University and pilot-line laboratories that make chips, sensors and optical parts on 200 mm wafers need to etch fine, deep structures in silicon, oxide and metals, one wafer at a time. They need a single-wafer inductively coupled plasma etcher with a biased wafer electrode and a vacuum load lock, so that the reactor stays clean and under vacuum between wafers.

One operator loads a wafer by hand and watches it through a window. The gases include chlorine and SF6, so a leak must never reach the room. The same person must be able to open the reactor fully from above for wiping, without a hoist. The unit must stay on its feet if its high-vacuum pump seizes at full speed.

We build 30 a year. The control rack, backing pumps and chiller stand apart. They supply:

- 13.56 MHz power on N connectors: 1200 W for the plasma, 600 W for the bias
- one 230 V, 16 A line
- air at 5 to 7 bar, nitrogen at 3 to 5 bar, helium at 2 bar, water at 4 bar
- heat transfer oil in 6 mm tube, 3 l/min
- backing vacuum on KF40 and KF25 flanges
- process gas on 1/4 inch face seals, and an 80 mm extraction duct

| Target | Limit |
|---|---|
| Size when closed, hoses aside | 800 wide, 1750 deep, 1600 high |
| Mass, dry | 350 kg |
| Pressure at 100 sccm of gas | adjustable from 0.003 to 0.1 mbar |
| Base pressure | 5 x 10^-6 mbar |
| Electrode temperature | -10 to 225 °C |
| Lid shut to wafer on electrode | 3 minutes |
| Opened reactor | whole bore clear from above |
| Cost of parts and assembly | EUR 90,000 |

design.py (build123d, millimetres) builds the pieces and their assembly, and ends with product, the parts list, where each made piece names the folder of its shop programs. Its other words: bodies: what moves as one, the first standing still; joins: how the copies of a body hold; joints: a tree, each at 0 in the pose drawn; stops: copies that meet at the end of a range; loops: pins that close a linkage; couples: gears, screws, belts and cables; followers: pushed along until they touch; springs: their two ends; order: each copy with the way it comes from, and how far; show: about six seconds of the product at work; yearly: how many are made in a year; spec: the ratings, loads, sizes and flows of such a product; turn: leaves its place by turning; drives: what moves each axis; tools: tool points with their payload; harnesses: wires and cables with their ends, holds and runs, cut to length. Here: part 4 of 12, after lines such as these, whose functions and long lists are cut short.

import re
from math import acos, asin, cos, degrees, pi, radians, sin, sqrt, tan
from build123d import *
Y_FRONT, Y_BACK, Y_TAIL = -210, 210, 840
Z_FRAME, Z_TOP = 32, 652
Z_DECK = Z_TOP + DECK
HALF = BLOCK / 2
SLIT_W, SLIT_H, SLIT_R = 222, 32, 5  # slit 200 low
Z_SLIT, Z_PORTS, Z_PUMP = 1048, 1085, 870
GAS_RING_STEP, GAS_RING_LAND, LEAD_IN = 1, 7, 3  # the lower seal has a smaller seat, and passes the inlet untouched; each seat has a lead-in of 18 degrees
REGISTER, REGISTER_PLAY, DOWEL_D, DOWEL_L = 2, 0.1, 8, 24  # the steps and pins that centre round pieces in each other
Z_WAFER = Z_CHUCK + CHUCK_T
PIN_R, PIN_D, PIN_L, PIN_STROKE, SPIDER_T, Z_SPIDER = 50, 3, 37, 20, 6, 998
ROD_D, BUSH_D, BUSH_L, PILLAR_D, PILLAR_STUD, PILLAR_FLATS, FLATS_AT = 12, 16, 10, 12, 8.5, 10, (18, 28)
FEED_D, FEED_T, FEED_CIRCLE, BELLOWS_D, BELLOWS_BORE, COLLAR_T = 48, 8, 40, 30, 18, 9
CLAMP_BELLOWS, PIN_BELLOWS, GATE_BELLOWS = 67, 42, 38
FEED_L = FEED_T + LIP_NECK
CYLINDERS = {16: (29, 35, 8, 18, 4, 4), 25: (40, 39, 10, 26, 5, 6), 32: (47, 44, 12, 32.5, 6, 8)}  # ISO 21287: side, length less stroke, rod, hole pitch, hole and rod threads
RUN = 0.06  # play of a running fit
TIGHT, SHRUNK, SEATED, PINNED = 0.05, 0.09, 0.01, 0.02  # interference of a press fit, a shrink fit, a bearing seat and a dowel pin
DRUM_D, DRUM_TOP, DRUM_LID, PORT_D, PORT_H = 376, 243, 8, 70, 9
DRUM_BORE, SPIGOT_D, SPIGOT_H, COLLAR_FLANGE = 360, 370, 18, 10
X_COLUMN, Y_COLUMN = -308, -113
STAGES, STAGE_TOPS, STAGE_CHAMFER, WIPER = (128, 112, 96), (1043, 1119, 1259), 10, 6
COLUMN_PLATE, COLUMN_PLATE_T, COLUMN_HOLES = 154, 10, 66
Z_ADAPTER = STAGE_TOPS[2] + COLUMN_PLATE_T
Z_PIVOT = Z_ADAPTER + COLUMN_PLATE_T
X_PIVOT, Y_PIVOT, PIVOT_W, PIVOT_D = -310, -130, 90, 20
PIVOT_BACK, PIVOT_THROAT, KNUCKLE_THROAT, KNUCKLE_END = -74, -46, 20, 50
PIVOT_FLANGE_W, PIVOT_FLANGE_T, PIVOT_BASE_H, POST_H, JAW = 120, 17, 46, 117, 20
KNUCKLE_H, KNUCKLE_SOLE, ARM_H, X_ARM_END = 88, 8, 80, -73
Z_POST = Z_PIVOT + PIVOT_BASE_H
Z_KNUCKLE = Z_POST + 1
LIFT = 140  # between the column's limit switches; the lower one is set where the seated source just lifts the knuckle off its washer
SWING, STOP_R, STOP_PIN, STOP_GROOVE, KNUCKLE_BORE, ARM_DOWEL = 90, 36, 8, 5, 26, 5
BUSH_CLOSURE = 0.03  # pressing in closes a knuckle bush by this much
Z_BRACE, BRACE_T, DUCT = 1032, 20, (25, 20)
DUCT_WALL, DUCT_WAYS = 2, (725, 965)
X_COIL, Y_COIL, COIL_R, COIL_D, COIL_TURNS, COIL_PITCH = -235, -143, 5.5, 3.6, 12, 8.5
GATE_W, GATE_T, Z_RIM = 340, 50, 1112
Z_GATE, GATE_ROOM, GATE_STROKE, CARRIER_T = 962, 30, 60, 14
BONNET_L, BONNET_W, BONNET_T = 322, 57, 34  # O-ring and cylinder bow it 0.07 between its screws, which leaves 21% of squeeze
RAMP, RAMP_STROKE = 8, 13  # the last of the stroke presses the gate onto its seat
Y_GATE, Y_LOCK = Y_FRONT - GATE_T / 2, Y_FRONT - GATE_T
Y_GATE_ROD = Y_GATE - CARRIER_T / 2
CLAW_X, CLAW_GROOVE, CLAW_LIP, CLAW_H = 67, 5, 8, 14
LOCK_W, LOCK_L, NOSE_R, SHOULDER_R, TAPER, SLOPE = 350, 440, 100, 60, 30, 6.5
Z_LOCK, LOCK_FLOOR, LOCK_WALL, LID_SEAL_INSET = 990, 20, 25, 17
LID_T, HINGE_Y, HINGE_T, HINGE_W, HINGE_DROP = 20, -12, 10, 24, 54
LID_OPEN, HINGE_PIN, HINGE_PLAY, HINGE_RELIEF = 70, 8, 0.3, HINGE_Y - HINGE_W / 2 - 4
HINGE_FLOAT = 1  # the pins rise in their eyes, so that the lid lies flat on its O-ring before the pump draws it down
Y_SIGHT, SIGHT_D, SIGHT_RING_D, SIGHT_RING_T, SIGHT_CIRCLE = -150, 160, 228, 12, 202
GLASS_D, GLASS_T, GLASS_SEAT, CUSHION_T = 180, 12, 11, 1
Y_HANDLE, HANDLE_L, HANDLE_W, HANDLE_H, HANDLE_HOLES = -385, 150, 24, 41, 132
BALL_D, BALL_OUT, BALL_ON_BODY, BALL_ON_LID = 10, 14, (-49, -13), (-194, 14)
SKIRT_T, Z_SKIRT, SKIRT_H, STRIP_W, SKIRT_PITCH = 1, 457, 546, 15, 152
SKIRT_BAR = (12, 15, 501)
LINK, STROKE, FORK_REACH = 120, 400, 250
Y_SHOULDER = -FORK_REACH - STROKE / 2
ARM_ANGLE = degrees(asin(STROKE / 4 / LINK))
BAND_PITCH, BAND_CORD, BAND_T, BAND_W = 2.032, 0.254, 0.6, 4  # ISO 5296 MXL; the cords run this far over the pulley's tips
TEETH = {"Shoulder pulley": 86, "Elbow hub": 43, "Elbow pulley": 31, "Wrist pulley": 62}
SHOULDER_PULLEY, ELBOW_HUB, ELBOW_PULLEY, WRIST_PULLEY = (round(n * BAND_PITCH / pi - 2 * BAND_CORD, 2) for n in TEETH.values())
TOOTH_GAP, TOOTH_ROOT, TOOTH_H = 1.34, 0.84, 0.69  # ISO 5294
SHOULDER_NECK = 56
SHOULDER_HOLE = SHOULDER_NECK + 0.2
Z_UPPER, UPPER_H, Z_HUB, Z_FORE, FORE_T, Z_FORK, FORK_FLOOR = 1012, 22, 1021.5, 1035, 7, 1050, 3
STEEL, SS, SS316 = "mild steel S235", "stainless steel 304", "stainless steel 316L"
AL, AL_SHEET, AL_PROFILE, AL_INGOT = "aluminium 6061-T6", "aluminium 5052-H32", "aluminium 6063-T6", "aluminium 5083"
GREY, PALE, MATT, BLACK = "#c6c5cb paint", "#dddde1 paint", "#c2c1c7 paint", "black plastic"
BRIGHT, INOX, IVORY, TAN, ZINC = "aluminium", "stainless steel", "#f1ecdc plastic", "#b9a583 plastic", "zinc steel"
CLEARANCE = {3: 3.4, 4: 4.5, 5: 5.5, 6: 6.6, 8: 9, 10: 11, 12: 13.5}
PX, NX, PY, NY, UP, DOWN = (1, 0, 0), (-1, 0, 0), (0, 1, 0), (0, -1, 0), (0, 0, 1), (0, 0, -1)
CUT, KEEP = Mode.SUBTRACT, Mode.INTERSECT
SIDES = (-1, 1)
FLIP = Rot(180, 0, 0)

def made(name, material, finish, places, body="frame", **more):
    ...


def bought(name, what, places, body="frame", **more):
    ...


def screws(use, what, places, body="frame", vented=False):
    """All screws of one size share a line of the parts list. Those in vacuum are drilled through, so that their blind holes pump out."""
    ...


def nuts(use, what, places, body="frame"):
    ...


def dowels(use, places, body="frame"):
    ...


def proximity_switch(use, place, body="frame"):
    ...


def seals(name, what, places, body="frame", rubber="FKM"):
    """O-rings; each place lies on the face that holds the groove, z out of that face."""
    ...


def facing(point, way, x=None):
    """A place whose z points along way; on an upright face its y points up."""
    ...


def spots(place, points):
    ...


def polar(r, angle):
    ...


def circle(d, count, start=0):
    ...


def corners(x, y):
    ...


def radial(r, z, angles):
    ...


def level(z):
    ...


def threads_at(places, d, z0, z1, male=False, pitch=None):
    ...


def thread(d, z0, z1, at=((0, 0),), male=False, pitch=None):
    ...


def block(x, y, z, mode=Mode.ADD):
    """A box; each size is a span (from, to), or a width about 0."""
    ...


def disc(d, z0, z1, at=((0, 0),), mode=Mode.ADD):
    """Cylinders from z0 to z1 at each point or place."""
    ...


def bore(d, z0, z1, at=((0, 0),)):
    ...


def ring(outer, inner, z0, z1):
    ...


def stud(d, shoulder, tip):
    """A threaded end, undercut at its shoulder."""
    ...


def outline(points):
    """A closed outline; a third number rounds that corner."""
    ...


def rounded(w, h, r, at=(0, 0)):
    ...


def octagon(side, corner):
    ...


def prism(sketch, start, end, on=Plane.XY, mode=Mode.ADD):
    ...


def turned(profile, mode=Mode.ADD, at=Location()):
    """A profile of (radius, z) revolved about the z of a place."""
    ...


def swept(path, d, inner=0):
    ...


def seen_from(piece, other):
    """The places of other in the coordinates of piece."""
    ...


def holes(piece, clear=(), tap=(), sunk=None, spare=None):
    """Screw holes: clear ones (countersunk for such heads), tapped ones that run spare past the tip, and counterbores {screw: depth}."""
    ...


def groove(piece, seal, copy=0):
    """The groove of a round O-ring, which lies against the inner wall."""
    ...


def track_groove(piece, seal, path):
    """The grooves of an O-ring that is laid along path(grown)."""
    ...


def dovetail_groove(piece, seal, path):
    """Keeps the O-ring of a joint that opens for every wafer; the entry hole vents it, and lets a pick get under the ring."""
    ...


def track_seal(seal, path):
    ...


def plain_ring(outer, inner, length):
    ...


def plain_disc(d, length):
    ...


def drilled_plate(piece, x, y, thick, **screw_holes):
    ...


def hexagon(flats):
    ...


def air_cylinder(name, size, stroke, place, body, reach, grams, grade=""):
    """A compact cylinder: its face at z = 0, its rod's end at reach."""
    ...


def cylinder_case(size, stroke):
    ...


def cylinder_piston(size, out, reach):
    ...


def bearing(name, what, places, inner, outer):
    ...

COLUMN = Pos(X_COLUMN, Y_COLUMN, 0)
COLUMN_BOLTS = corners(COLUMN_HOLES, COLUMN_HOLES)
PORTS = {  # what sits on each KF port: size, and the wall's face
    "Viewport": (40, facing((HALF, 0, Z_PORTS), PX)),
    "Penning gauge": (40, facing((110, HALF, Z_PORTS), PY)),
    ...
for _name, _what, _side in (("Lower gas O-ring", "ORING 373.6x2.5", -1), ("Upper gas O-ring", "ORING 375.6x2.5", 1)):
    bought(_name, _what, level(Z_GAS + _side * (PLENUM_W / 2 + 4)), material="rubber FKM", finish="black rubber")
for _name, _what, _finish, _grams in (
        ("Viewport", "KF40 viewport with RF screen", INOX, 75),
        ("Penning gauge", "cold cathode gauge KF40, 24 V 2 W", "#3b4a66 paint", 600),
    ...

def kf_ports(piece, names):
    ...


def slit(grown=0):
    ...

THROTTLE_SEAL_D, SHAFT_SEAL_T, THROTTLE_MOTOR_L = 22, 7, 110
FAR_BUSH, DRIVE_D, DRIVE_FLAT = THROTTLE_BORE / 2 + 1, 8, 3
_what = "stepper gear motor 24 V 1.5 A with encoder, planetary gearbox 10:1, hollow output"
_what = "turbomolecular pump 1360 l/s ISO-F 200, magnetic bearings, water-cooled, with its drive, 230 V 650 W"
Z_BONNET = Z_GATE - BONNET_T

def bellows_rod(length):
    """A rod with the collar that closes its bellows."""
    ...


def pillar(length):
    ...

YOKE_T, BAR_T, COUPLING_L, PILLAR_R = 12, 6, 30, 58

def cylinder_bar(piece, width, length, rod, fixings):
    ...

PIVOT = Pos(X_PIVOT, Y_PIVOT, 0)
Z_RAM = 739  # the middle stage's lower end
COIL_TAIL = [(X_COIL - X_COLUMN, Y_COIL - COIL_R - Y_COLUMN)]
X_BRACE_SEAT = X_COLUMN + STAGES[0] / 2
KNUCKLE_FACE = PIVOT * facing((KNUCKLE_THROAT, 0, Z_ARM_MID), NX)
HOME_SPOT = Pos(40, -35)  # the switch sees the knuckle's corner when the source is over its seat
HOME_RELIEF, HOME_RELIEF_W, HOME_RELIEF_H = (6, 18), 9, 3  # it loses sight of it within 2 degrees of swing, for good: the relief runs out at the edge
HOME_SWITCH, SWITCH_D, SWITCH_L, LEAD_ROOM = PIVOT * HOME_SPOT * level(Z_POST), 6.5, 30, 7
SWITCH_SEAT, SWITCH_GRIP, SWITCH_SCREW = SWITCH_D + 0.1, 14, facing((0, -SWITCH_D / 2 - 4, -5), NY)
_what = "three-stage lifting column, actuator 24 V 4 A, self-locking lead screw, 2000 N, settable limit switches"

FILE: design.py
screws("Column screw", "ISO4762 M8x25", spots(COLUMN * level(Z_DECK + COLUMN_PLATE_T), COLUMN_BOLTS))
screws("Adapter screw", "ISO4762 M8x18", spots(COLUMN * level(STAGE_TOPS[2]) * FLIP, COLUMN_BOLTS), "lift")
screws("Pivot base screw", "ISO4762 M8x25", spots(PIVOT * Pos((PIVOT_BACK + KNUCKLE_END) / 2, 0, Z_PIVOT + PIVOT_FLANGE_T), corners(42, 52.5)), "lift")
screws("Pivot post screw", "ISO4762 M8x55", spots(PIVOT * Pos((PIVOT_BACK + PIVOT_THROAT) / 2, 0, Z_PIVOT + 12) * FLIP, [(0, y) for y in (-30, 0, 30)]), "lift")
screws("Pin set screw", "ISO4026 M6x30", PIVOT * facing((0, -PIVOT_D / 2 - 30, Z_POST + POST_H - JAW / 2), NY), "lift")
screws("Knuckle screw", "ISO4762 M6x45", spots(KNUCKLE_FACE, corners(24, 21)), "source")
screws("Arm screw", "ISO10642 M8x25", [p * FLIP for s in SIDES for p in radial(DRUM_BORE / 2, Z_KNUCKLE + ARM_H / 2 + s * 25, (214, 230))], "source")
screws("Brace screw", "ISO4762 M6x45", spots(facing((X_BRACE_SEAT + 7, Y_COLUMN, Z_BRACE + BRACE_T / 2), NX), [(s * 24, 0) for s in SIDES]))
screws("Duct screw", "ISO7380 M4x35", spots(facing((-HALF - DUCT[0], Y_FRONT + DUCT[1] / 2, 859), NX), [(0, k * 162) for k in (-1, 0, 1)]))


def stage(k, grown=0):
    return octagon(STAGES[k] + 2 * grown, STAGE_CHAMFER)


def make_column_base():
    with BuildPart() as p:
        prism(octagon(COLUMN_PLATE, STAGE_CHAMFER), 0, COLUMN_PLATE_T)
        prism(stage(0), COLUMN_PLATE_T, STAGE_TOPS[0] - WIPER - Z_DECK)
        prism(stage(1, 0.1), Z_RAM - Z_DECK, STAGE_TOPS[0] - Z_DECK, mode=CUT)
        prism(stage(1, 3.1), Z_RAM - Z_DECK, Z_RAM - Z_DECK + 20 + LIFT, mode=CUT)
        bore(CLEARANCE[8], 0, COLUMN_PLATE_T, COLUMN_BOLTS)
    return p.part


def make_column_ram():
    top = STAGE_TOPS[2] - Z_RAM
    with BuildPart() as p:
        prism(stage(1, 3), 0, 20)
        prism(stage(1), 0, STAGE_TOPS[1] - WIPER - Z_RAM)
        prism(stage(2), 0, top)
        prism(octagon(COLUMN_PLATE, STAGE_CHAMFER), top, top + COLUMN_PLATE_T)
        bore(CLEARANCE[8], top, top + COLUMN_PLATE_T, COLUMN_BOLTS)
        bore(COIL_D, top, top + COLUMN_PLATE_T, COIL_TAIL)
    return p.part


def wiper(k):
    with BuildPart() as p:
        prism(stage(k), 0, WIPER)
        chamfer(p.edges().group_by(Axis.Z)[-1], 1.5)
        prism(stage(k + 1, 0.1), 0, WIPER, mode=CUT)
    return p.part


def make_lower_wiper():
    return wiper(0)


def make_upper_wiper():
    return wiper(1)


def make_column_brace():
    half, seat, ear = Y_COLUMN - Y_FRONT, X_BRACE_SEAT + HALF, STAGES[0] / 2
    with BuildPart() as p:
        prism(outline([(0, -half), (0, half), (-58, half, 5), (-58, ear + 17, 3), (seat, ear - 7, 6), (seat, 7 - ear, 6), (-58, -ear - 17, 3), (-58, -half, 5)]), 0, BRACE_T)
        bore(COIL_D, 0, BRACE_T, [(X_COIL + HALF, Y_COIL - COIL_R - Y_COLUMN)])
        holes("Column brace", sunk={"Brace screw": 8})
    return p.part


def make_cable_duct():
    with BuildPart() as p:
        block(DUCT[0], DUCT[1], (0, Z_BRACE - Z_TOP - 1.5))
        block(DUCT[0] - 2 * DUCT_WALL, DUCT[1] - 2 * DUCT_WALL, (0, Z_BRACE - Z_TOP), CUT)
        bore(14, 0, DUCT[1], [facing((0, 0, z - Z_TOP), PY) for z in DUCT_WAYS])
        holes("Cable duct", clear=["Duct screw"])
    return p.part


def make_adapter_plate():
    switch, tail = seen_from("Adapter plate", "Home switch")[0].position, COIL_TAIL[0]
    with BuildPart() as p:
        prism(octagon(COLUMN_PLATE, STAGE_CHAMFER), 0, COLUMN_PLATE_T)
        with BuildSketch():  # the home switch's lead meets the coiled cable here
            SlotCenterPoint(((switch.X + tail[0]) / 2, (switch.Y + tail[1]) / 2), tail, LEAD_ROOM)
        extrude(amount=LEAD_ROOM, mode=CUT)
        bore(12, 0, COLUMN_PLATE_T, [(switch.X, switch.Y)])
        holes("Adapter plate", tap=["Adapter screw", "Pivot base screw"])
    return p.part


def make_pivot_base():
    with BuildPart() as p:
        block((PIVOT_BACK, KNUCKLE_END), PIVOT_FLANGE_W, (0, PIVOT_FLANGE_T))
        block((PIVOT_BACK, KNUCKLE_END), PIVOT_W - 1, (0, PIVOT_BASE_H))
        bore(PIVOT_D, 0, PIVOT_BASE_H, seen_from("Pivot base", "Pivot pin"))
        bore(STOP_PIN - PINNED, -1, DOWEL_L, seen_from("Pivot base", "Stop pin"))
        bore(SWITCH_SEAT, -PIVOT_BASE_H, 0, seen_from("Pivot base", "Home switch"))
        bore(4, -4 - SWITCH_D / 2, 5, seen_from("Pivot base", "Home switch screw"))
        bore(10, -PIVOT_BASE_H, -SWITCH_GRIP, seen_from("Pivot base", "Home switch"))
        holes("Pivot base", clear=["Pivot base screw"], sunk={"Pivot post screw": 12})
    return p.part


def nosed(nose, end):
    """A bar's outline from a square end to a half-round nose, both on x."""
    r = PIVOT_W / 2
    middle = nose - r if nose > end else nose + r
    with BuildSketch() as s:
        with BuildLine():
            Polyline((middle, r), (end, r), (end, -r), (middle, -r))
            ThreePointArc((middle, -r), (nose, 0), (middle, r))
        make_face()
    return s.sketch


def make_pivot_post():
    with BuildPart() as p:
        prism(nosed(40, PIVOT_BACK), 0, POST_H)
        block((PIVOT_THROAT, PIVOT_W), PIVOT_W, (0, POST_H - JAW), CUT)
        bore(PIVOT_D, 0, POST_H)
        bore(6.6, 0, 10, seen_from("Pivot post", "Pin set screw"))
        holes("Pivot post", tap=["Pivot post screw", "Pin set screw"])
    return p.part


def make_pivot_pin():
    with BuildPart() as p:
        disc(PIVOT_D - 0.05, 0, 25 + POST_H + 1)
        chamfer(p.edges().filter_by(GeomType.CIRCLE), 1)
    return p.part


def make_thrust_washer():
    return plain_ring(50, PIVOT_D + 0.2, Z_KNUCKLE - Z_POST)


def make_knuckle():
    with BuildPart() as p:
        prism(nosed(-PIVOT_W / 2, KNUCKLE_END), 0, KNUCKLE_H)
        block((-PIVOT_W, KNUCKLE_THROAT), PIVOT_W, (KNUCKLE_SOLE, KNUCKLE_H - JAW), CUT)
        bore(KNUCKLE_BORE, 0, KNUCKLE_H)
        with BuildSketch():  # the stop pin's groove
            with BuildLine(mode=Mode.PRIVATE) as run:
                CenterArc((0, 0), STOP_R, 0, -SWING)
            SlotArc(run.edge(), STOP_PIN + 0.1)
        extrude(amount=STOP_GROOVE, mode=CUT)
        with BuildSketch():
            with BuildLine(mode=Mode.PRIVATE) as run:
                ThreePointArc(*[(Rot(0, 0, -swung) * HOME_SPOT).position for swung in (HOME_RELIEF[0], sum(HOME_RELIEF) / 2, HOME_RELIEF[1])])
            SlotArc(run.edge(), HOME_RELIEF_W)
        extrude(amount=HOME_RELIEF_H, mode=CUT)
        bore(ARM_DOWEL, 0, 43, seen_from("Knuckle", "Arm dowel"))
        holes("Knuckle", clear=["Knuckle screw"])
    return p.part


def make_knuckle_bush():
    return plain_ring(KNUCKLE_BORE + TIGHT, PIVOT_D + BUSH_CLOSURE, KNUCKLE_SOLE)


def make_source_arm():
    start = X_PIVOT + KNUCKLE_END
    with BuildPart() as p:
        block((0, X_ARM_END - start), PIVOT_W, (0, ARM_H))
        bore(DRUM_D, 0, ARM_H, [(-start, -Y_PIVOT)])
        bore(ARM_DOWEL, -2, 40, seen_from("Source arm", "Arm dowel"))
        holes("Source arm", tap=["Knuckle screw", "Arm screw"])
    return p.part


def make_proximity_switch():
    with BuildPart() as p:
        disc(SWITCH_D, -SWITCH_L, 0)
    return p.part


def make_coiled_cable():
    """Straight tails that ease into the coil."""
    height, steps = COIL_TURNS * COIL_PITCH, 8
    foot, head = Vector(0, -COIL_R, 0), Vector(0, -COIL_R, height + 18)
    coil = [(*polar(COIL_R, 270 + 360 * k / steps), 7 + COIL_PITCH * k / steps) for k in range(1, COIL_TURNS * steps)]
    with BuildPart() as p:
        with BuildLine(mode=Mode.PRIVATE) as run:
            Line((0, -COIL_R, -BRACE_T), foot)
            Spline(foot, *coil, head, tangents=(UP, UP))
            Line(head, (0, -COIL_R, Z_ADAPTER + LEAD_ROOM - Z_BRACE - BRACE_T))
        swept(run.wire(), COIL_D)
    return p.part


# ======================================================================== Gate valve
# The gate rides up on its carrier with its O-ring 1 mm off the wall, until its glides meet the roof. The carrier then goes on
# against two springs, and its rollers press the gate straight onto the seat. In opening, the cheeks' slots draw it off before it drops.
# The seal's 1350 N and the springs take 250 N of the cylinder's 400 at 5 bar; its end lock keeps the gate shut without air.
# To change its O-ring, take off the skirt, the cylinder's hoses and lead, and four screws: bonnet, drive and gate drop 120, come 20 forward and go out to the right.
GATE = Pos(0, Y_GATE, Z_SLIT)
GATE_L, GATE_H, GATE_THICK, GATE_LIP, GATE_LAP, GATE_SEAL_R = 260, 60, 12.5, (15, 6), 7, 16
GLIDE_D, GLIDE_T, GLIDE_PEG, GLIDE_PEG_L, GLIDE_VENT = 12, 1.5, 6, 5, 1.5
GATE_ROOM_W, ROOM_TOP, ROOM_R, GATE_REACH = 284, GATE_H / 2 + GLIDE_T, 10.3, GATE_STROKE + 7  # about the slit's middle
GATE_FACE = facing((0, GATE_ROOM / 2, 0), PY)
Y_GATE_BACK = GATE_ROOM / 2 - GATE_THICK
CARRIER_L, CARRIER_SPAN, CHEEK_T, CHEEK_LOW = GATE_L - 0.3, (-24, 22), 4, -35
AXLE_D, AXLE_L, AXLE_SPARE, AXLE_Z, ROLLER_W = 6, 50, 3, 14, 6
WALL_ROLLER, X_WALL_ROLLER, RAMP_ROLLER, X_RAMP_ROLLER, ROLLER_RELIEF = 19, 116, 17, 95, 4
Y_AXLE = (WALL_ROLLER - GATE_ROOM + RUN) / 2
RAMP_WAY, RAMP_L = Vector(UP).rotate(Axis.X, RAMP), RAMP_STROKE / cos(radians(RAMP))
RAMPS = [Pos(x, Y_AXLE, z) * Rot(90 + RAMP, 0, 0) * Pos(0, -9, -RAMP_ROLLER / 2) for x, z in corners(X_RAMP_ROLLER, AXLE_Z)]
RAMP_POCKET = (14, 28, 3.5)
GATE_SPRING_D, GATE_SPRING_WIRE, GATE_SPRING_COILS, GATE_SPRING_L, GATE_SPRING_FREE = 8, 0.8, 18, 30, 58  # 8 N each with the gate open, 15 N shut
GATE_SPRINGS = [Pos(s * 45, -CARRIER_T / 2, -4) for s in SIDES]
LOCK_DOWEL, LOCK_DOWEL_L, X_LOCK_SCREW = 8, 70, 154
Z_GATE_ROD = Z_BONNET - FEED_L - GATE_BELLOWS - COLLAR_T
Z_GATE_BAR = Z_GATE_ROD - GATE_REACH
GATE_ROD_L, GATE_PILLAR_L = Z_SLIT + CARRIER_SPAN[0] - Z_GATE_ROD, Z_BONNET - Z_GATE_BAR - BAR_T
GATE_PILLARS = [(s * 45, 0) for s in SIDES]
GATE_SPIGOT_D, GATE_SPIGOT_L, GATE_STUD_END = 8, 9, 20  # the carrier turns on this spigot: it is set parallel to the bonnet, and a nut clamps it there
CARRIER_WEB, CARRIER_WINDOW = 12, (36, 16, 4.5)  # the nut's seat, and the room for its spanner
Z_CARRIER_NUT = CARRIER_SPAN[0] + CARRIER_WEB
CLAWS = ([facing((s * (GATE_W / 2 + 7), Y_FRONT, Z_SLIT), NY, (-s, 0, 0)) for s in SIDES]
         + [facing((s * CLAW_X, Y_FRONT, Z_RIM + 7), NY, DOWN) for s in SIDES])


def under_gate(z):
    return Pos(0, Y_GATE_ROD, z)


def on_axles(x):
    """The four places that lie this far from the gate's middle, z outward."""
    return [GATE * facing((s * x, Y_AXLE, z), (s, 0, 0)) for s, z in corners(1, AXLE_Z)]


made("Gate housing", AL, BRIGHT, GATE)
made("Gate bonnet", AL, BRIGHT, under_gate(Z_BONNET), threads=thread(6, 0, PILLAR_STUD + 1.5, GATE_PILLARS))
made("Gate carrier", AL, BRIGHT, GATE, "gate")
made("Gate", AL, BRIGHT, GATE, "gate plate")
made("Gate cheek", "PEEK", TAN, [GATE * facing((x, 0, 0), PX) for x in (GATE_L / 2, -GATE_L / 2 - CHEEK_T)], "gate plate")
made("Gate spring", SS, INOX, [GATE * p for p in GATE_SPRINGS], "gate")
made("Gate glide", "PEEK", TAN, spots(GATE * level(GATE_H / 2), [(s * (GATE_L / 2 - 7), 7) for s in SIDES]), "gate plate")
made("Gate rod", SS316, INOX, under_gate(Z_GATE_ROD), "gate", threads=thread(8, 0, -10, male=True) + thread(6, GATE_ROD_L + GATE_SPIGOT_L, GATE_ROD_L + GATE_STUD_END, male=True))
nuts("Carrier nut", "ISO4032 M6", under_gate(Z_SLIT + Z_CARRIER_NUT), "gate")
made("Gate pillar", SS, INOX, spots(under_gate(Z_GATE_BAR + BAR_T), GATE_PILLARS), threads=thread(6, GATE_PILLAR_L, GATE_PILLAR_L + PILLAR_STUD, male=True))
made("Gate cylinder bar", SS, INOX, under_gate(Z_GATE_BAR))
made("Claw", "alloy steel 42CrMo4", ZINC, CLAWS)
air_cylinder("Gate", 32, GATE_STROKE, under_gate(Z_GATE_BAR) * Rot(0, 0, 180), "gate", GATE_REACH, 500, " and a front end lock")
bought("Gate axle", "ISO2338 6x50", on_axles(GATE_L / 2 + CHEEK_T - AXLE_L), "gate", material=SS, finish=INOX)
for _name, _size, _x, _grams in (("Wall roller", "626, 6 x 19 x 6", X_WALL_ROLLER, 8), ("Ramp roller", "606, 6 x 17 x 6", X_RAMP_ROLLER, 6)):  # their outer rings roll
    bought(_name, f"stainless ball bearing {_size}, vacuum grease", on_axles(_x - ROLLER_W / 2), "gate", material="stainless steel 440C", finish=INOX, grams=_grams)
bought("Lock dowel", "ISO2338 8x70", [GATE * facing((s * X_LOCK_SCREW, -LOCK_DOWEL_L / 2, 0), PY) for s in SIDES])  # they place lock, gate and reactor on each other
seals("Gate O-ring", "O-ring FKM 60 Shore, laid oblong, 167x3.5", [GATE * GATE_FACE], "gate plate")
seals("Slit O-ring", "O-ring FKM, laid oblong, 171x3.5", [facing((0, Y_FRONT, Z_SLIT), PY), facing((0, Y_LOCK, Z_SLIT), NY)])
seals("Bonnet O-ring", "O-ring FKM, laid oblong, 199x2.5", [Pos(0, Y_GATE, Z_GATE)])
screws("Bonnet screw", "ISO4762 M5x50", spots(Pos(0, Y_GATE, Z_BONNET) * FLIP, corners(X_LOCK_SCREW, 15)))
screws("Cheek screw", "ISO7380 M4x10", [GATE * facing((s * (GATE_L / 2 + CHEEK_T), Y_GATE_BACK + 6, z), (s, 0, 0)) for s, z in corners(1, 16)], "gate plate", vented=True)
screws("Gate bar screw", "ISO4762 M6x16", spots(under_gate(Z_GATE_BAR) * FLIP, GATE_PILLARS))
screws("Gate cylinder screw", "ISO4762 M6x16", spots(under_gate(Z_GATE_BAR + BAR_T), corners(16.25, 16.25)))
screws("Lock screw", "ISO4762 M8x55", spots(facing((0, Y_FRONT - 10, Z_SLIT), PY), corners(X_LOCK_SCREW, 40)))
screws("Claw screw", "ISO4762 M8x25", [c * level(CLAW_H) for c in CLAWS])


def slit_track(grown):
    return slit(8 + grown)


def gate_track(grown):
    return rounded(SLIT_W + 2 * (GATE_LAP + grown), SLIT_H + 2 * (GATE_LAP + grown), GATE_SEAL_R + grown)


def bonnet_track(grown):
    return rounded(GATE_ROOM_W + 10 + 2 * grown, GATE_ROOM + 10 + 2 * grown, GATE_ROOM / 2 + 5 + grown)


def lock_dowel_holes(piece, d):
    bore(d, -2, LOCK_DOWEL_L + 2, seen_from(piece, "Lock dowel"))


def make_gate_housing():
    low, high, rear = Z_GATE - Z_SLIT, Z_RIM - Z_SLIT, GATE_T / 2
    with BuildPart() as p:
        block(GATE_W, GATE_T, (low, high))
        lip = (rear - CLAW_H - 2, rear - CLAW_LIP)
        block(GATE_W, lip, (high - CLAW_GROOVE, high), CUT)  # the claws' groove
        for s in SIDES:
            block((s * (GATE_W / 2 - CLAW_GROOVE), s * GATE_W / 2), lip, (low, high), CUT)
        prism(rounded(GATE_ROOM_W, GATE_ROOM, ROOM_R), low, ROOM_TOP, mode=CUT)  # the gate's room
        prism(slit(), -rear, rear, Plane.XZ, CUT)  # slit 200 low
        track_groove("Gate housing", "Slit O-ring", slit_track)
        lock_dowel_holes("Gate housing", LOCK_DOWEL - PINNED)
        holes("Gate housing", sunk={"Lock screw": 10}, tap=["Bonnet screw"])
    return p.part


def make_gate_bonnet():
    with BuildPart() as p:
        prism(rounded(BONNET_L, BONNET_W, 3, (0, Y_FRONT - 0.5 - BONNET_W / 2 - Y_GATE_ROD)), 0, BONNET_T)
        bore(BUSH_D, 0, BUSH_L)
        bore(ROD_D + 2, 0, BONNET_T)
        bore(6, 0, PILLAR_STUD + 2.5, GATE_PILLARS)
        track_groove("Gate bonnet", "Bonnet O-ring", bonnet_track)
        holes("Gate bonnet", clear=["Bonnet screw"], tap=["Bellows screw"])
    return p.part


def make_gate():
    top, (lip, lip_t) = GATE_H / 2, GATE_LIP
    with BuildPart() as p:
        block(GATE_L, (Y_GATE_BACK, GATE_ROOM / 2), GATE_H)
        block(GATE_L, (Y_GATE_BACK - lip, Y_GATE_BACK), (top - lip_t, top))  # the springs bear under this lip
        for ramp in RAMPS:
            prism(rounded(*RAMP_POCKET), 0, 5, Plane(ramp), CUT)
        for s in SIDES:  # room for the wall rollers
            prism(rounded(9, GATE_H, 3.5, (s * X_WALL_ROLLER, -lip_t - 1)), -Y_GATE_BACK - ROLLER_RELIEF, -Y_GATE_BACK, Plane.XZ, CUT)
        dovetail_groove("Gate", "Gate O-ring", gate_track)
        bore(GLIDE_PEG, -lip_t, 0, seen_from("Gate", "Gate glide"))
        bore(GATE_SPRING_D + 0.5, 0, GATE_SPRING_L, GATE_SPRINGS)
        holes("Gate", tap=["Cheek screw"])
    return p.part


def make_gate_carrier():
    low, high = CARRIER_SPAN
    axles = seen_from("Gate carrier", "Gate axle")
    with BuildPart() as p:
        block(CARRIER_L, (-CARRIER_T, 0), CARRIER_SPAN)
        for d, across in ((WALL_ROLLER, X_WALL_ROLLER), (RAMP_ROLLER, X_RAMP_ROLLER)):
            for at in corners(across, AXLE_Z + d / 2 - 0.5):
                prism(rounded(ROLLER_W + 3, 2 * d, 2.2, at), 0, CARRIER_T, Plane.XZ, CUT)
        bore(AXLE_D - PINNED, -AXLE_SPARE, AXLE_L, axles)
        bore(GATE_SPRING_D + 2.5, 0, GATE_SPRING_L, GATE_SPRINGS)
        prism(rounded(*CARRIER_WINDOW, (0, Z_CARRIER_NUT + CARRIER_WINDOW[1] / 2)), 0, CARRIER_T, Plane.XZ, CUT)
        bore(GATE_SPIGOT_D, low, Z_CARRIER_NUT, [(0, -CARRIER_T / 2)])
        blind_ends = [*[(a * level(-AXLE_SPARE / 2)).position for a in axles], Vector(0, 0, low + GATE_SPIGOT_L)]
        bore(2, 0, CARRIER_T / 2, [facing((at.X, 0, at.Z), NY) for at in blind_ends])  # vents
    return p.part


def make_gate_cheek():
    back, (down, out) = Y_GATE_BACK - GATE_LIP[0], polar(1, RAMP)
    with BuildPart() as p:
        prism(outline([(back, CHEEK_LOW, 3), (GATE_ROOM / 2 - 1, CHEEK_LOW, 3), (GATE_ROOM / 2 - 1, GATE_H / 2, 3), (back, GATE_H / 2, 3)]), 0, CHEEK_T)
        with BuildSketch():  # the axles' slots run with the ramps, and 1 past the shut place
            with Locations(*[(Y_AXLE + out * (RAMP_L - 1) / 2, s * AXLE_Z - down * (RAMP_L - 1) / 2) for s in SIDES]):
                SlotOverall(RAMP_L + 1 + AXLE_D, AXLE_D + 0.2, rotation=90 + RAMP)
        extrude(amount=CHEEK_T, mode=CUT)
        holes("Gate cheek", clear=["Cheek screw"])
    return p.part


def make_gate_spring():
    return plain_ring(GATE_SPRING_D, GATE_SPRING_D - 2 * GATE_SPRING_WIRE, GATE_SPRING_L)


def make_wall_roller():
    return plain_ring(WALL_ROLLER, AXLE_D, ROLLER_W)


def make_ramp_roller():
    return plain_ring(RAMP_ROLLER, AXLE_D, ROLLER_W)


def make_gate_glide():  # stops the gate under the roof, beside the slit
    peg = (GLIDE_PEG + TIGHT) / 2
    with BuildPart() as p:
        turned([(0, -GLIDE_PEG_L), (peg - 0.3, -GLIDE_PEG_L), (peg, 1 - GLIDE_PEG_L), (peg, 0), (GLIDE_D / 2, 0), (GLIDE_D / 2, GLIDE_T), (0, GLIDE_T)])
        bore(GLIDE_VENT, -GLIDE_PEG_L, GLIDE_T)  # vents its blind hole
    return p.part


def make_gate_rod():
    with BuildPart() as p:
        bellows_rod(GATE_ROD_L)
        stud(8, 0, -10)
        disc(GATE_SPIGOT_D - RUN, GATE_ROD_L, GATE_ROD_L + GATE_SPIGOT_L)
        stud(6, GATE_ROD_L + GATE_SPIGOT_L, GATE_ROD_L + GATE_STUD_END)
        turned([(0, 0), (1.25, 0), (0, -2.2)], CUT, level(GATE_ROD_L + GATE_STUD_END))  # centre hole
    return p.part


def make_gate_pillar():
    return pillar(GATE_PILLAR_L)


def make_gate_cylinder_bar():
    return cylinder_bar("Gate cylinder bar", 110, CYLINDERS[32][0], CYLINDERS[32][2], ["Gate bar screw", "Gate cylinder screw"])


def make_gate_cylinder():
    case = cylinder_case(32, GATE_STROKE)
    with BuildPart() as p:
        add(case)
        disc(16, 0, 12, [facing((-CYLINDERS[32][0] / 2, 0, -10), NX)])  # end lock
    return p.part


def make_gate_piston():
    return cylinder_piston(32, 0, GATE_REACH)


def make_gate_o_ring():
    return track_seal("Gate O-ring", gate_track)


def make_slit_o_ring():
    return track_seal("Slit O-ring", slit_track)


def make_bonnet_o_ring():
    return track_seal("Bonnet O-ring", bonnet_track)


def make_claw():
    with BuildPart() as p:
        prism(outline([(-12, 0), (-6, 0), (-6, CLAW_LIP, 2.5), (11.5, CLAW_LIP), (11.5, CLAW_H, 1), (-12, CLAW_H, 1)]), -8, 8, Plane.XZ)
        holes("Claw", clear=["Claw screw"])
    return p.part


# ======================================================================== Load lock
RIM = Pos(0, Y_LOCK, Z_RIM) * Rot(SLOPE, 0, 0)  # the sloping face on which the lid lies
LID_AXIS = (RIM * Pos(0, HINGE_Y, LID_T / 2)).position
SIGHT = RIM * Pos(0, Y_SIGHT, 0)
HINGES = [facing((s * LOCK_W / 2, LID_AXIS.Y, LID_AXIS.Z), (s, 0, 0)) for s in SIDES]
BODY_BALLS, LID_BALLS = ([(RIM * Pos(s * (LOCK_W / 2 + BALL_OUT), *at)).position for s in SIDES] for at in (BALL_ON_BODY, BALL_ON_LID))
STRUT_SHUT = LID_BALLS[0] - BODY_BALLS[0]
STRUT_OPEN = (LID_BALLS[0] - LID_AXIS).rotate(Axis.X, -LID_OPEN) + LID_AXIS - BODY_BALLS[0]
STRUT_STROKE = STRUT_OPEN.length - STRUT_SHUT.length
STRUTS = [Plane(a, (-s, 0, 0), STRUT_SHUT).location for s, a in zip(SIDES, BODY_BALLS)]
STRUT_TUBES, STRUT_RODS = ["left strut", "right strut"], ["left strut rod", "right strut rod"]
LID_SWITCH = Pos((RIM * Pos(LOCK_W / 2 - 8, -210, -0.5)).position) * Rot(0, 0, 90)  # in the wall, outside the seal
SOCKET_L = 18
Y_SKIRT_BAR = Y_FRONT - SKIRT_BAR[1] / 2

made("Lock body", AL, BRIGHT, Pos(0, Y_LOCK, Z_LOCK))
made("Hinge plate", AL, BRIGHT, HINGES)
made("Lock lid", AL, BRIGHT, RIM, "lid")
made("Sight glass", "borosilicate glass 3.3", "clear", SIGHT * level(GLASS_SEAT), "lid")
made("Sight cushion", "PTFE", "white plastic", SIGHT * level(GLASS_SEAT + GLASS_T), "lid")
made("Sight ring", AL, "#a9a9ae matt anodised", SIGHT * level(LID_T), "lid")
bought("Lid handle", "die-cast bow handle 132", RIM * Pos(0, Y_HANDLE, LID_T), "lid", material=AL, finish="#8f847f paint", grams=110)
proximity_switch("Lid switch", LID_SWITCH)
screws("Lid switch screw", "ISO4026 M4x4", LID_SWITCH * SWITCH_SCREW)
dowels("Hinge pin", [h * level(HINGE_T - DOWEL_L) for h in HINGES], "lid")
_what = "gas spring 6/15, stroke 50, 150 N, with ball joints M6"
bought("Gas spring tube", _what, STRUTS, STRUT_TUBES, material=STEEL, finish="black paint", grams=60)
bought("Gas spring rod", _what, STRUTS, STRUT_RODS, material=STEEL, finish="chrome", grams=20)
bought("Ball socket", _what, STRUTS + [s * level(STRUT_SHUT.length) * FLIP for s in STRUTS], STRUT_TUBES + STRUT_RODS, material=STEEL, finish=ZINC, grams=10)
bought("Ball stud", _what, [facing(b, (s, 0, 0)) for balls in (BODY_BALLS, LID_BALLS) for s, b in zip(SIDES, balls)], ["frame", "frame", "lid", "lid"],
       material=STEEL, finish=ZINC, grams=10, threads=thread(6, -BALL_OUT, -BALL_OUT - 9, male=True))
seals("Lid O-ring", "O-ring FKM, laid to the rim, 395x4", [RIM])
seals("Sight O-ring", "ORING 167x3", [SIGHT * level(GLASS_SEAT)], "lid")
screws("Sight screw", "ISO4762 M8x16", spots(SIGHT * level(LID_T + 5), circle(SIGHT_CIRCLE, 8, 22.5)), "lid")
screws("Handle screw", "ISO4762 M6x16", spots(RIM * Pos(0, Y_HANDLE, LID_T + 6), [(s * HANDLE_HOLES / 2, 0) for s in SIDES]), "lid")
screws("Hinge screw", "ISO4762 M6x16", [h * Pos(0, y, HINGE_T - 6) for h in HINGES for y in (-22, -42)])

made("Left skirt", SS, INOX, Pos(0, Y_LOCK, Z_SKIRT))
made("Right skirt", SS, INOX, Pos(0, Y_LOCK, Z_SKIRT))
made("Skirt strip", SS, INOX, Pos(0, Y_LOCK - LOCK_L + NOSE_R, Z_SKIRT))
made("Skirt bar", AL, BRIGHT, [Pos(s * (LOCK_W - SKIRT_BAR[0]) / 2, Y_SKIRT_BAR, Z_SKIRT) for s in SIDES])
screws("Skirt screw", "ISO7380 M5x10", [facing((s * (LOCK_W / 2 + SKIRT_T), y, z), (s, 0, 0)) for s in SIDES
                                        for y, z in [(Y_SKIRT_BAR, Z_SKIRT + 37 + k * SKIRT_PITCH) for k in range(4)] + [(Y_LOCK - y, Z_LOCK + 7) for y in (78, 178)]])
screws("Skirt bar screw", "ISO4762 M4x20", [facing((s * (LOCK_W - SKIRT_BAR[0]) / 2, Y_FRONT - 10, z), NY) for s in SIDES for z in (710, 900)])


def lock_side(inset):
    """The right half of the lock's outline: where the shoulder starts, its middle and its end, then the same for the nose."""
    half, nose_centre = LOCK_W / 2, Vector(0, NOSE_R - LOCK_L)
    x = half - SHOULDER_R
    shoulder_centre = Vector(x, nose_centre.Y + (x * cos(radians(TAPER)) + SHOULDER_R - NOSE_R) / sin(radians(TAPER)))
    return ([shoulder_centre + Vector(*polar(SHOULDER_R - inset, -a)) for a in (0, TAPER / 2, TAPER)],
            [nose_centre + Vector(*polar(NOSE_R - inset, -a)) for a in (TAPER, 60, 90)])


def lock_outline(inset=0, rear=None, corner=0):
    shoulder, nose = lock_side(inset)
    rear, half = -inset if rear is None else rear, shoulder[0].X
    across = lambda v: Vector(-v.X, v.Y)
    with BuildSketch() as s:
        with BuildLine():
            Polyline(across(shoulder[0]), (-half, rear), (half, rear), shoulder[0])
            ThreePointArc(*shoulder)
            Line(shoulder[2], nose[0])
            ThreePointArc(nose[0], nose[2], across(nose[0]))
            Line(across(nose[0]), across(shoulder[2]))
            ThreePointArc(*map(across, shoulder[::-1]))
        make_face()
        if corner:
            fillet(s.vertices().group_by(Axis.Y)[-1], corner)
    return s.sketch


def lid_track(grown):
    return lock_outline(LID_SEAL_INSET - grown, corner=28 + grown)


def make_lock_body():
    with BuildPart() as p:
        prism(lock_outline(), 0, Z_RIM - Z_LOCK + 1)
        split(bisect_by=Plane(seen_from("Lock body", "Lock lid")[0]), keep=Keep.BOTTOM)
        prism(lock_outline(LOCK_WALL, corner=20), LOCK_FLOOR, Z_RIM - Z_LOCK, mode=CUT)
        prism(Pos(0, Z_SLIT - Z_LOCK) * slit(), 0, LOCK_WALL, Plane.XZ, CUT)
        dovetail_groove("Lock body", "Lid O-ring", lid_track)
        groove("Lock body", "Shoulder O-ring")
        bore(SHOULDER_HOLE, 0, LOCK_FLOOR, [(0, Y_SHOULDER - Y_LOCK)])
        bore(6, -BALL_OUT - 12, -BALL_OUT, seen_from("Lock body", "Ball stud")[:2])
        bore(SWITCH_SEAT, -SWITCH_L, 3, seen_from("Lock body", "Lid switch"))
        bore(4, -4 - SWITCH_D / 2, 5, seen_from("Lock body", "Lid switch screw"))
        bore(9, Z_LOCK - Z_RIM, -SWITCH_GRIP, seen_from("Lock body", "Lid switch"))
        lock_dowel_holes("Lock body", LOCK_DOWEL + REGISTER_PLAY)
        kf_ports("Lock body", list(PORTS)[4:])
        holes("Lock body", tap=["Lock screw", "Hinge screw", "Skirt screw", "Shoulder screw", "Sensor box screw"])
    return p.part


def make_lock_lid():
    """Its rear face leans back, to lie along the rim when the lid is open."""
    heel, sight = HINGE_Y + LID_T / 2 * tan(radians(LID_OPEN / 2)), [(0, Y_SIGHT)]
    with BuildPart() as p:
        prism(outline([(heel, 0, LID_T / 2), (heel + LID_T / tan(radians(LID_OPEN)), LID_T), (-LOCK_L - 10, LID_T), (-LOCK_L - 10, 0)]), -LOCK_W / 2, LOCK_W / 2, Plane.YZ)
        prism(lock_outline(rear=5), -70, 40, Plane(Rot(-SLOPE, 0, 0)), KEEP)  # flush with the body's upright wall
        for s in SIDES:
            block((s * (LOCK_W / 2 - HINGE_PLAY), s * LOCK_W), (HINGE_RELIEF, 5), (0, LID_T), CUT)  # clears the hinge plates
        bore(SIGHT_D, 0, LID_T, sight)
        bore(GLASS_D + 1, GLASS_SEAT, LID_T, sight)
        groove("Lock lid", "Sight O-ring")
        bore(HINGE_PIN - PINNED, -2, DOWEL_L, seen_from("Lock lid", "Hinge pin"))
        bore(6, -BALL_OUT - 12, -BALL_OUT, seen_from("Lock lid", "Ball stud")[2:])
        holes("Lock lid", tap=["Sight screw", "Handle screw"])
    return p.part


def make_lid_o_ring():
    return track_seal("Lid O-ring", lid_track)


def make_sight_glass():
    return plain_disc(GLASS_D, GLASS_T)


def make_sight_cushion():  # keeps the ring's metal off the glass
    return plain_ring(GLASS_D, SIGHT_D + 4, CUSHION_T)


def make_sight_ring():
    with BuildPart() as p:
        ring(SIGHT_RING_D, SIGHT_D, 0, SIGHT_RING_T)
        chamfer(p.edges().group_by(Axis.Z)[-1], 1)
        bore(GLASS_D + 1, 0, GLASS_SEAT + GLASS_T + CUSHION_T - LID_T)
        holes("Sight ring", sunk={"Sight screw": 8})
    return p.part

def make_hinge_plate():
    with BuildPart() as p:
        disc(HINGE_W, 0, HINGE_T)
        block(HINGE_W, (-HINGE_DROP, 0), (0, HINGE_T))
        with BuildSketch():
            SlotCenterPoint((0, HINGE_FLOAT / 2), (0, HINGE_FLOAT), HINGE_PIN + RUN)
        extrude(amount=HINGE_T, mode=CUT)
        holes("Hinge plate", sunk={"Hinge screw": 6})
    return p.part


def make_lid_handle():
    x, h = HANDLE_L / 2, HANDLE_H
    half = [(x - 17, 0), (x, 0), (x - 19, h, 12)]
    with BuildPart() as p:
        prism(outline([(x - 28, h - 9, 8), *half, *[(-a, *rest) for a, *rest in half[::-1]], (28 - x, h - 9, 8)]), -HANDLE_W / 2, HANDLE_W / 2, Plane.XZ)
        fillet([e for e in p.edges() if abs(e.center().Y) > 1 and e.center().Z > 1], 2.5)
        holes("Lid handle", sunk={"Handle screw": h})
    return p.part


def make_gas_spring_tube():
    with BuildPart() as p:
        turned([(0, SOCKET_L), (4, SOCKET_L), (4, 28), (7.5, 28, 2), (7.5, 116, 2), (0, 116)])
        bore(12, 42, 52 + STRUT_STROKE)
        bore(6 + RUN, 52, 116)
    return p.part


def make_gas_spring_rod():
    with BuildPart() as p:
        disc(12 - RUN, 44, 52)
        disc(6, 52, STRUT_SHUT.length - SOCKET_L)
    return p.part


def make_ball_socket():
    with BuildPart() as p:
        Sphere(7.5, rotation=(0, 90, 0))
        disc(9, 0, SOCKET_L)
        Sphere(BALL_D / 2 + RUN / 2, rotation=(0, 90, 0), mode=CUT)
        bore(8.5, 0, 10, [Rot(0, 90, 0)])
    return p.part


def make_ball_stud():
    with BuildPart() as p:
        Sphere(BALL_D / 2)
        disc(6, -BALL_OUT - 9, 0)
        prism(hexagon(10), -BALL_OUT, 5 - BALL_OUT)
    return p.part


def skirt_half(piece, side):
    with BuildPart() as p:
        prism(lock_outline(-SKIRT_T, GATE_T) - lock_outline(0, GATE_T), 0, SKIRT_H)
        block((side * 0.5, side * LOCK_W), 3 * LOCK_L, (0, SKIRT_H), KEEP)
        holes(piece, clear=["Skirt screw"])
    return p.part


def make_left_skirt():
    return skirt_half("Left skirt", -1)


def make_right_skirt():
    return skirt_half("Right skirt", 1)


def make_skirt_strip():
    with BuildPart() as p:
        ring(2 * (NOSE_R + 2 * SKIRT_T), 2 * (NOSE_R + SKIRT_T), 0, SKIRT_H)
        block(STRIP_W, (-2 * NOSE_R, 0), (0, SKIRT_H), KEEP)
    return p.part


def make_skirt_bar():
    return drilled_plate("Skirt bar", *SKIRT_BAR, sunk={"Skirt bar screw": 5}, tap=["Skirt screw"])


# ======================================================================== Transfer arm
SHOULDER = Pos(0, Y_SHOULDER, 0)
UPPER = SHOULDER * Rot(0, 0, -ARM_ANGLE)
ELBOW = UPPER * Pos(LINK, 0, 0) * Rot(0, 0, 180 + 2 * ARM_ANGLE)
WRIST = Pos(0, Y_SHOULDER - STROKE / 2, 0)
HOUSING = SHOULDER * level(Z_LOCK)
HOUSING_LOW, HOUSING_TOP, HOUSING_FLANGE, HOUSING_FOOT, LOWER_BEARING = -60, 30, 10, 8, -46
HOUSING_CIRCLE, HOUSING_TURN = 88, 2.5  # the housing turns in its slots by more than half a tooth each way, which aims the arm at the chuck
CIRCLIP_GROOVE, CIRCLIP_W = 14.3, 1.1  # DIN 471
SHAFT_LOW, DRIVE_SOCKET, KEY_W, SHOULDER_SEAL = LOWER_BEARING - 12, 18, 3, 20
ELBOW_AXLE, ELBOW_SPIGOT, HUB_BARREL, HUB_SEAT, WRIST_SEAT, WRIST_BORE = 12, 10, 25, 24, 31 - SEATED, 27
BAND_FLANGE_D, BAND_FLANGE_T, RIM_W, RIM_LIFT = 31, 1, BAND_W + 0.5, 3.2  # the wrist's belt runs this far over the forearm
WRIST_D, WRIST_FLAT, WRIST_CAP_T, WRIST_KEEPER_T = 55, 21, 2, 2.5  # the flat clears the lock's nose
ELBOW_COLLAR, ELBOW_SPIGOT_L, ELBOW_PULLEY_H = 14.8, 3.5, 7.5
# An idler on an eccentric presses on each belt's back, and takes up 0.5 mm of belt either way.
IDLER_D, IDLER_FOOT, IDLER_THROW, SHOULDER_IDLER, WRIST_IDLER = 21, 2.4, 2, (44, 25.8), (44, 14.1)
HEAD_T, PAD_T = 6, 8  # the upper link over the shoulder and under the elbow
SHAFT_TOP = Z_UPPER + UPPER_H - HEAD_T - Z_LOCK
Z_FORE_TOP = Z_FORE + FORE_T
WAFER_RISE = Z_WAFER - 1 + PIN_STROKE - Z_FORK - FORK_FLOOR  # the pins lift the wafer this far off the fork
IDLERS = [UPPER * Pos(*SHOULDER_IDLER, Z_UPPER + PAD_T), ELBOW * Pos(*WRIST_IDLER, Z_FORE_TOP)]
IDLERS_ON = ["upper link", "forearm"]
VANE_PORTS = radial(25, -35, (65, 115))

made("Shoulder housing", AL, BRIGHT, HOUSING)
made("Shoulder pulley", SS, INOX, HOUSING * level(LOCK_FLOOR))
made("Bearing spacer", AL, BRIGHT, HOUSING * level(LOWER_BEARING + 9))
made("Bearing retainer", AL, BRIGHT, HOUSING * level(HOUSING_LOW))
made("Shoulder shaft", SS, INOX, UPPER * level(Z_LOCK), "upper link")
made("Upper link", SS, INOX, UPPER * level(Z_UPPER), "upper link")
made("Elbow axle", SS, INOX, ELBOW * level(Z_UPPER), "upper link")
made("Elbow pulley", SS, INOX, ELBOW * level(Z_FORE_TOP), "upper link")
made("Elbow hub", SS, INOX, ELBOW * level(Z_HUB), "forearm")
made("Pulley flange", SS, INOX, [ELBOW * level(Z_HUB + z) for z in (0, BAND_FLANGE_T + RIM_W)], "forearm")
made("Forearm", SS, INOX, ELBOW * level(Z_FORE), "forearm")
made("Wrist keeper", SS, INOX, WRIST * level(Z_FORE_TOP), "forearm")
made("Wrist pulley", SS, INOX, WRIST * level(Z_FORE_TOP), "fork")
made("Wrist cap", SS, INOX, WRIST * level(Z_FORE), "fork")
made("Idler eccentric", SS, INOX, IDLERS, IDLERS_ON)
made("Fork", AL, BRIGHT, WRIST * level(Z_FORK), "fork")
bought("Shoulder band", "timing belt MXL, 184 teeth, 4 wide, aramid cords", UPPER * level(Z_HUB + BAND_FLANGE_T + (RIM_W - BAND_W) / 2), "upper link", material="rubber PU", finish="black rubber", grams=2)
bought("Wrist band", "timing belt MXL, 166 teeth, 4 wide, aramid cords", ELBOW * level(Z_FORE_TOP + RIM_LIFT), "forearm", material="rubber PU", finish="black rubber", grams=2)
bearing("Shoulder bearing", "BEARING 6002", [HOUSING, HOUSING * level(LOWER_BEARING)], "upper link", "frame")
bearing("Elbow bearing", "BEARING 6801", [ELBOW * level(Z_HUB), ELBOW * level(Z_FORE_TOP - 5)], "upper link", "forearm")
bearing("Wrist bearing", "crossed roller bearing 20 x 31 x 5, vacuum grease", [WRIST * level(Z_FORE_TOP - 5)], "fork", "forearm")
bought("Idler bearing", "BEARING 6801", [p * level(IDLER_FOOT) for p in IDLERS], IDLERS_ON, finish=INOX)  # its outer ring rolls with the belt
bought("Shoulder circlip", "circlip DIN 471 15 x 1", UPPER * level(Z_LOCK + LOWER_BEARING - CIRCLIP_W), "upper link", material="spring steel", finish="blackened steel", grams=0.7, flexible=True)
bought("Shoulder seal", "rotary shaft seal 20 x 30 x 7 FKM", HOUSING * level(HOUSING_TOP - SHAFT_SEAL_T), material="rubber FKM", finish="black rubber", grams=8)
_what = "pneumatic vane rotary actuator size 30 with adjustable stops and two reed switches"
bought("Arm actuator", _what, HOUSING * level(HOUSING_LOW), material=AL, finish=MATT, grams=330, threads=threads_at(VANE_PORTS, 5, 0, -5))
bought("Arm actuator shaft", _what, UPPER * level(Z_LOCK + HOUSING_LOW), "upper link", material=SS, finish=INOX, grams=23)
bought("Wafer", "silicon wafer 200", WRIST * Pos(0, FORK_REACH, Z_FORK + FORK_FLOOR), "wafer", material="crystal silicon", finish="#4a5068 paint", grams=53, prop=True)
seals("Shoulder O-ring", "ORING 66x3", [HOUSING * FLIP])
screws("Shoulder screw", "ISO4762 M5x20", spots(HOUSING * level(-10) * FLIP, circle(HOUSING_CIRCLE, 4, 45)))
screws("Actuator screw", "ISO4762 M4x16", spots(HOUSING * level(HOUSING_LOW - 6) * FLIP, circle(66, 4)))
screws("Upper link screw", "ISO10642 M4x12", spots(UPPER * level(Z_UPPER + UPPER_H), circle(26, 4, 45)), "upper link", vented=True)
screws("Elbow pulley screw", "ISO10642 M4x12", ELBOW * level(Z_FORE_TOP + ELBOW_PULLEY_H), "upper link", vented=True)
screws("Idler screw", "ISO10642 M3x12", [p * Pos(-IDLER_THROW, 0, IDLER_FOOT + 5) for p in IDLERS], IDLERS_ON, vented=True)
screws("Wrist keeper screw", "ISO7380 M3x6", spots(WRIST * level(Z_FORE_TOP + WRIST_KEEPER_T), circle(48, 3, 90)), "forearm", vented=True)
screws("Wrist cap screw", "ISO10642 M3x12", [WRIST * level(Z_FORE) * FLIP], "fork", vented=True)
screws("Fork screw", "ISO10642 M4x12", spots(WRIST * level(Z_FORK + 8), circle(28, 4, 45)), "fork", vented=True)


def make_shoulder_housing():
    neck = SHOULDER_NECK / 2
    with BuildPart() as p:
        turned([(16, HOUSING_LOW), (38, HOUSING_LOW), (38, HOUSING_LOW + HOUSING_FOOT), (neck, HOUSING_LOW + HOUSING_FOOT),
                (neck, -HOUSING_FLANGE), (50, -HOUSING_FLANGE), (50, 0), (neck, 0), (neck, LOCK_FLOOR),
                (23 + SHRUNK / 2, LOCK_FLOOR), (23 + SHRUNK / 2, HOUSING_TOP), (15, HOUSING_TOP), (15, HOUSING_TOP - SHAFT_SEAL_T), (13, HOUSING_TOP - SHAFT_SEAL_T), (13, 9), (16, 9)])
        with BuildSketch(Plane.XY.offset(-HOUSING_FLANGE)):
            for angle in range(45, 360, 90):
                with BuildLine(mode=Mode.PRIVATE) as run:
                    CenterArc((0, 0), HOUSING_CIRCLE / 2, angle - HOUSING_TURN, 2 * HOUSING_TURN)
                SlotArc(run.edge(), CLEARANCE[5])
        extrude(amount=HOUSING_FLANGE, mode=CUT)
        holes("Shoulder housing", tap=["Actuator screw"])
    return p.part


def toothed(name, d, z0, z1):
    """The rim of a timing pulley, with a tooth on x."""
    gap = outline([(d / 2 - depth, s * width / 2) for depth, s, width in ((0, 1, TOOTH_GAP), (TOOTH_H, 1, TOOTH_ROOT), (TOOTH_H, -1, TOOTH_ROOT), (0, -1, TOOTH_GAP))])
    with BuildSketch() as s:
        Circle(d / 2)
        with PolarLocations(0, TEETH[name], 180 / TEETH[name]):
            add(gap, mode=CUT)
    prism(s.sketch, z0, z1)


def make_shoulder_pulley():
    h = SHAFT_TOP - LOCK_FLOOR - 0.5
    with BuildPart() as p:
        toothed("Shoulder pulley", SHOULDER_PULLEY, 0, h)
        bore(46, 0, h)
    return p.part


def make_bearing_spacer():
    return plain_ring(31.9, 27, -LOWER_BEARING - 9)


def make_bearing_retainer():
    return plain_ring(31.9, 27, LOWER_BEARING - HOUSING_LOW)


def make_shoulder_shaft():
    low, clip, seal = SHAFT_LOW, LOWER_BEARING - CIRCLIP_W, SHOULDER_SEAL / 2
    with BuildPart() as p:
        turned([(0, low), (7, low), (7.5, low + 1), (7.5, 9), (seal - 1.2, 9), (seal, 9 + LEAD_IN), (seal, HOUSING_TOP + 1), (18, HOUSING_TOP + 1), (18, SHAFT_TOP), (0, SHAFT_TOP)])
        turned([(CIRCLIP_GROOVE / 2, LOWER_BEARING), (8, LOWER_BEARING), (8, clip), (CIRCLIP_GROOVE / 2, clip)], CUT)  # the air pushes the shaft up harder than the arm weighs
        bore(DRIVE_D, low, low + DRIVE_SOCKET)
        prism(Pos(0, low) * Rot(0, 0, 90) * rounded(25, KEY_W, KEY_W / 2), 0, 8, Plane.YZ, CUT)  # for the actuator's key
        holes("Shoulder shaft", tap=["Upper link screw"])
    return p.part


def make_upper_link():
    """Cranked: over the fixed pulley, between the band's runs, under the elbow."""
    start, lug = SHOULDER_NECK / 2 + 4, SHOULDER_IDLER[1] + 10
    with BuildPart() as p:
        disc(44, UPPER_H - HEAD_T, UPPER_H)
        block((0, start), 22, (UPPER_H - HEAD_T, UPPER_H))
        fillet([e for e in p.edges().filter_by(Axis.Z) if 0 < e.center().X < start], 8)
        prism(outline([(start, 0), (start + 22, 0), (start + 22, lug), (start, lug, 3)]), 0, PAD_T)  # carries the idler
        block((start, LINK - BAND_FLANGE_D / 2 - 0.5), 22, (0, UPPER_H))
        block((start, LINK), 22, (0, PAD_T))
        disc(32, 0, PAD_T, [(LINK, 0)])
        fillet([e for e in p.edges().filter_by(Axis.Z) if start < e.center().X < LINK and e.center().Z < PAD_T], 3)
        bore(ELBOW_AXLE, 0, PAD_T, [(LINK, 0)])
        holes("Upper link", clear=["Upper link screw"], tap=["Idler screw"], spare=4)
    return p.part


def make_elbow_axle():
    seat = Z_FORE_TOP - Z_UPPER
    with BuildPart() as p:
        disc(ELBOW_AXLE + TIGHT, 0, PAD_T)
        disc(ELBOW_COLLAR, PAD_T, Z_HUB - Z_UPPER)
        disc(ELBOW_AXLE, PAD_T, seat)
        disc(ELBOW_SPIGOT - RUN / 2, seat, seat + ELBOW_SPIGOT_L)
        holes("Elbow axle", tap=["Elbow pulley screw"])
    return p.part
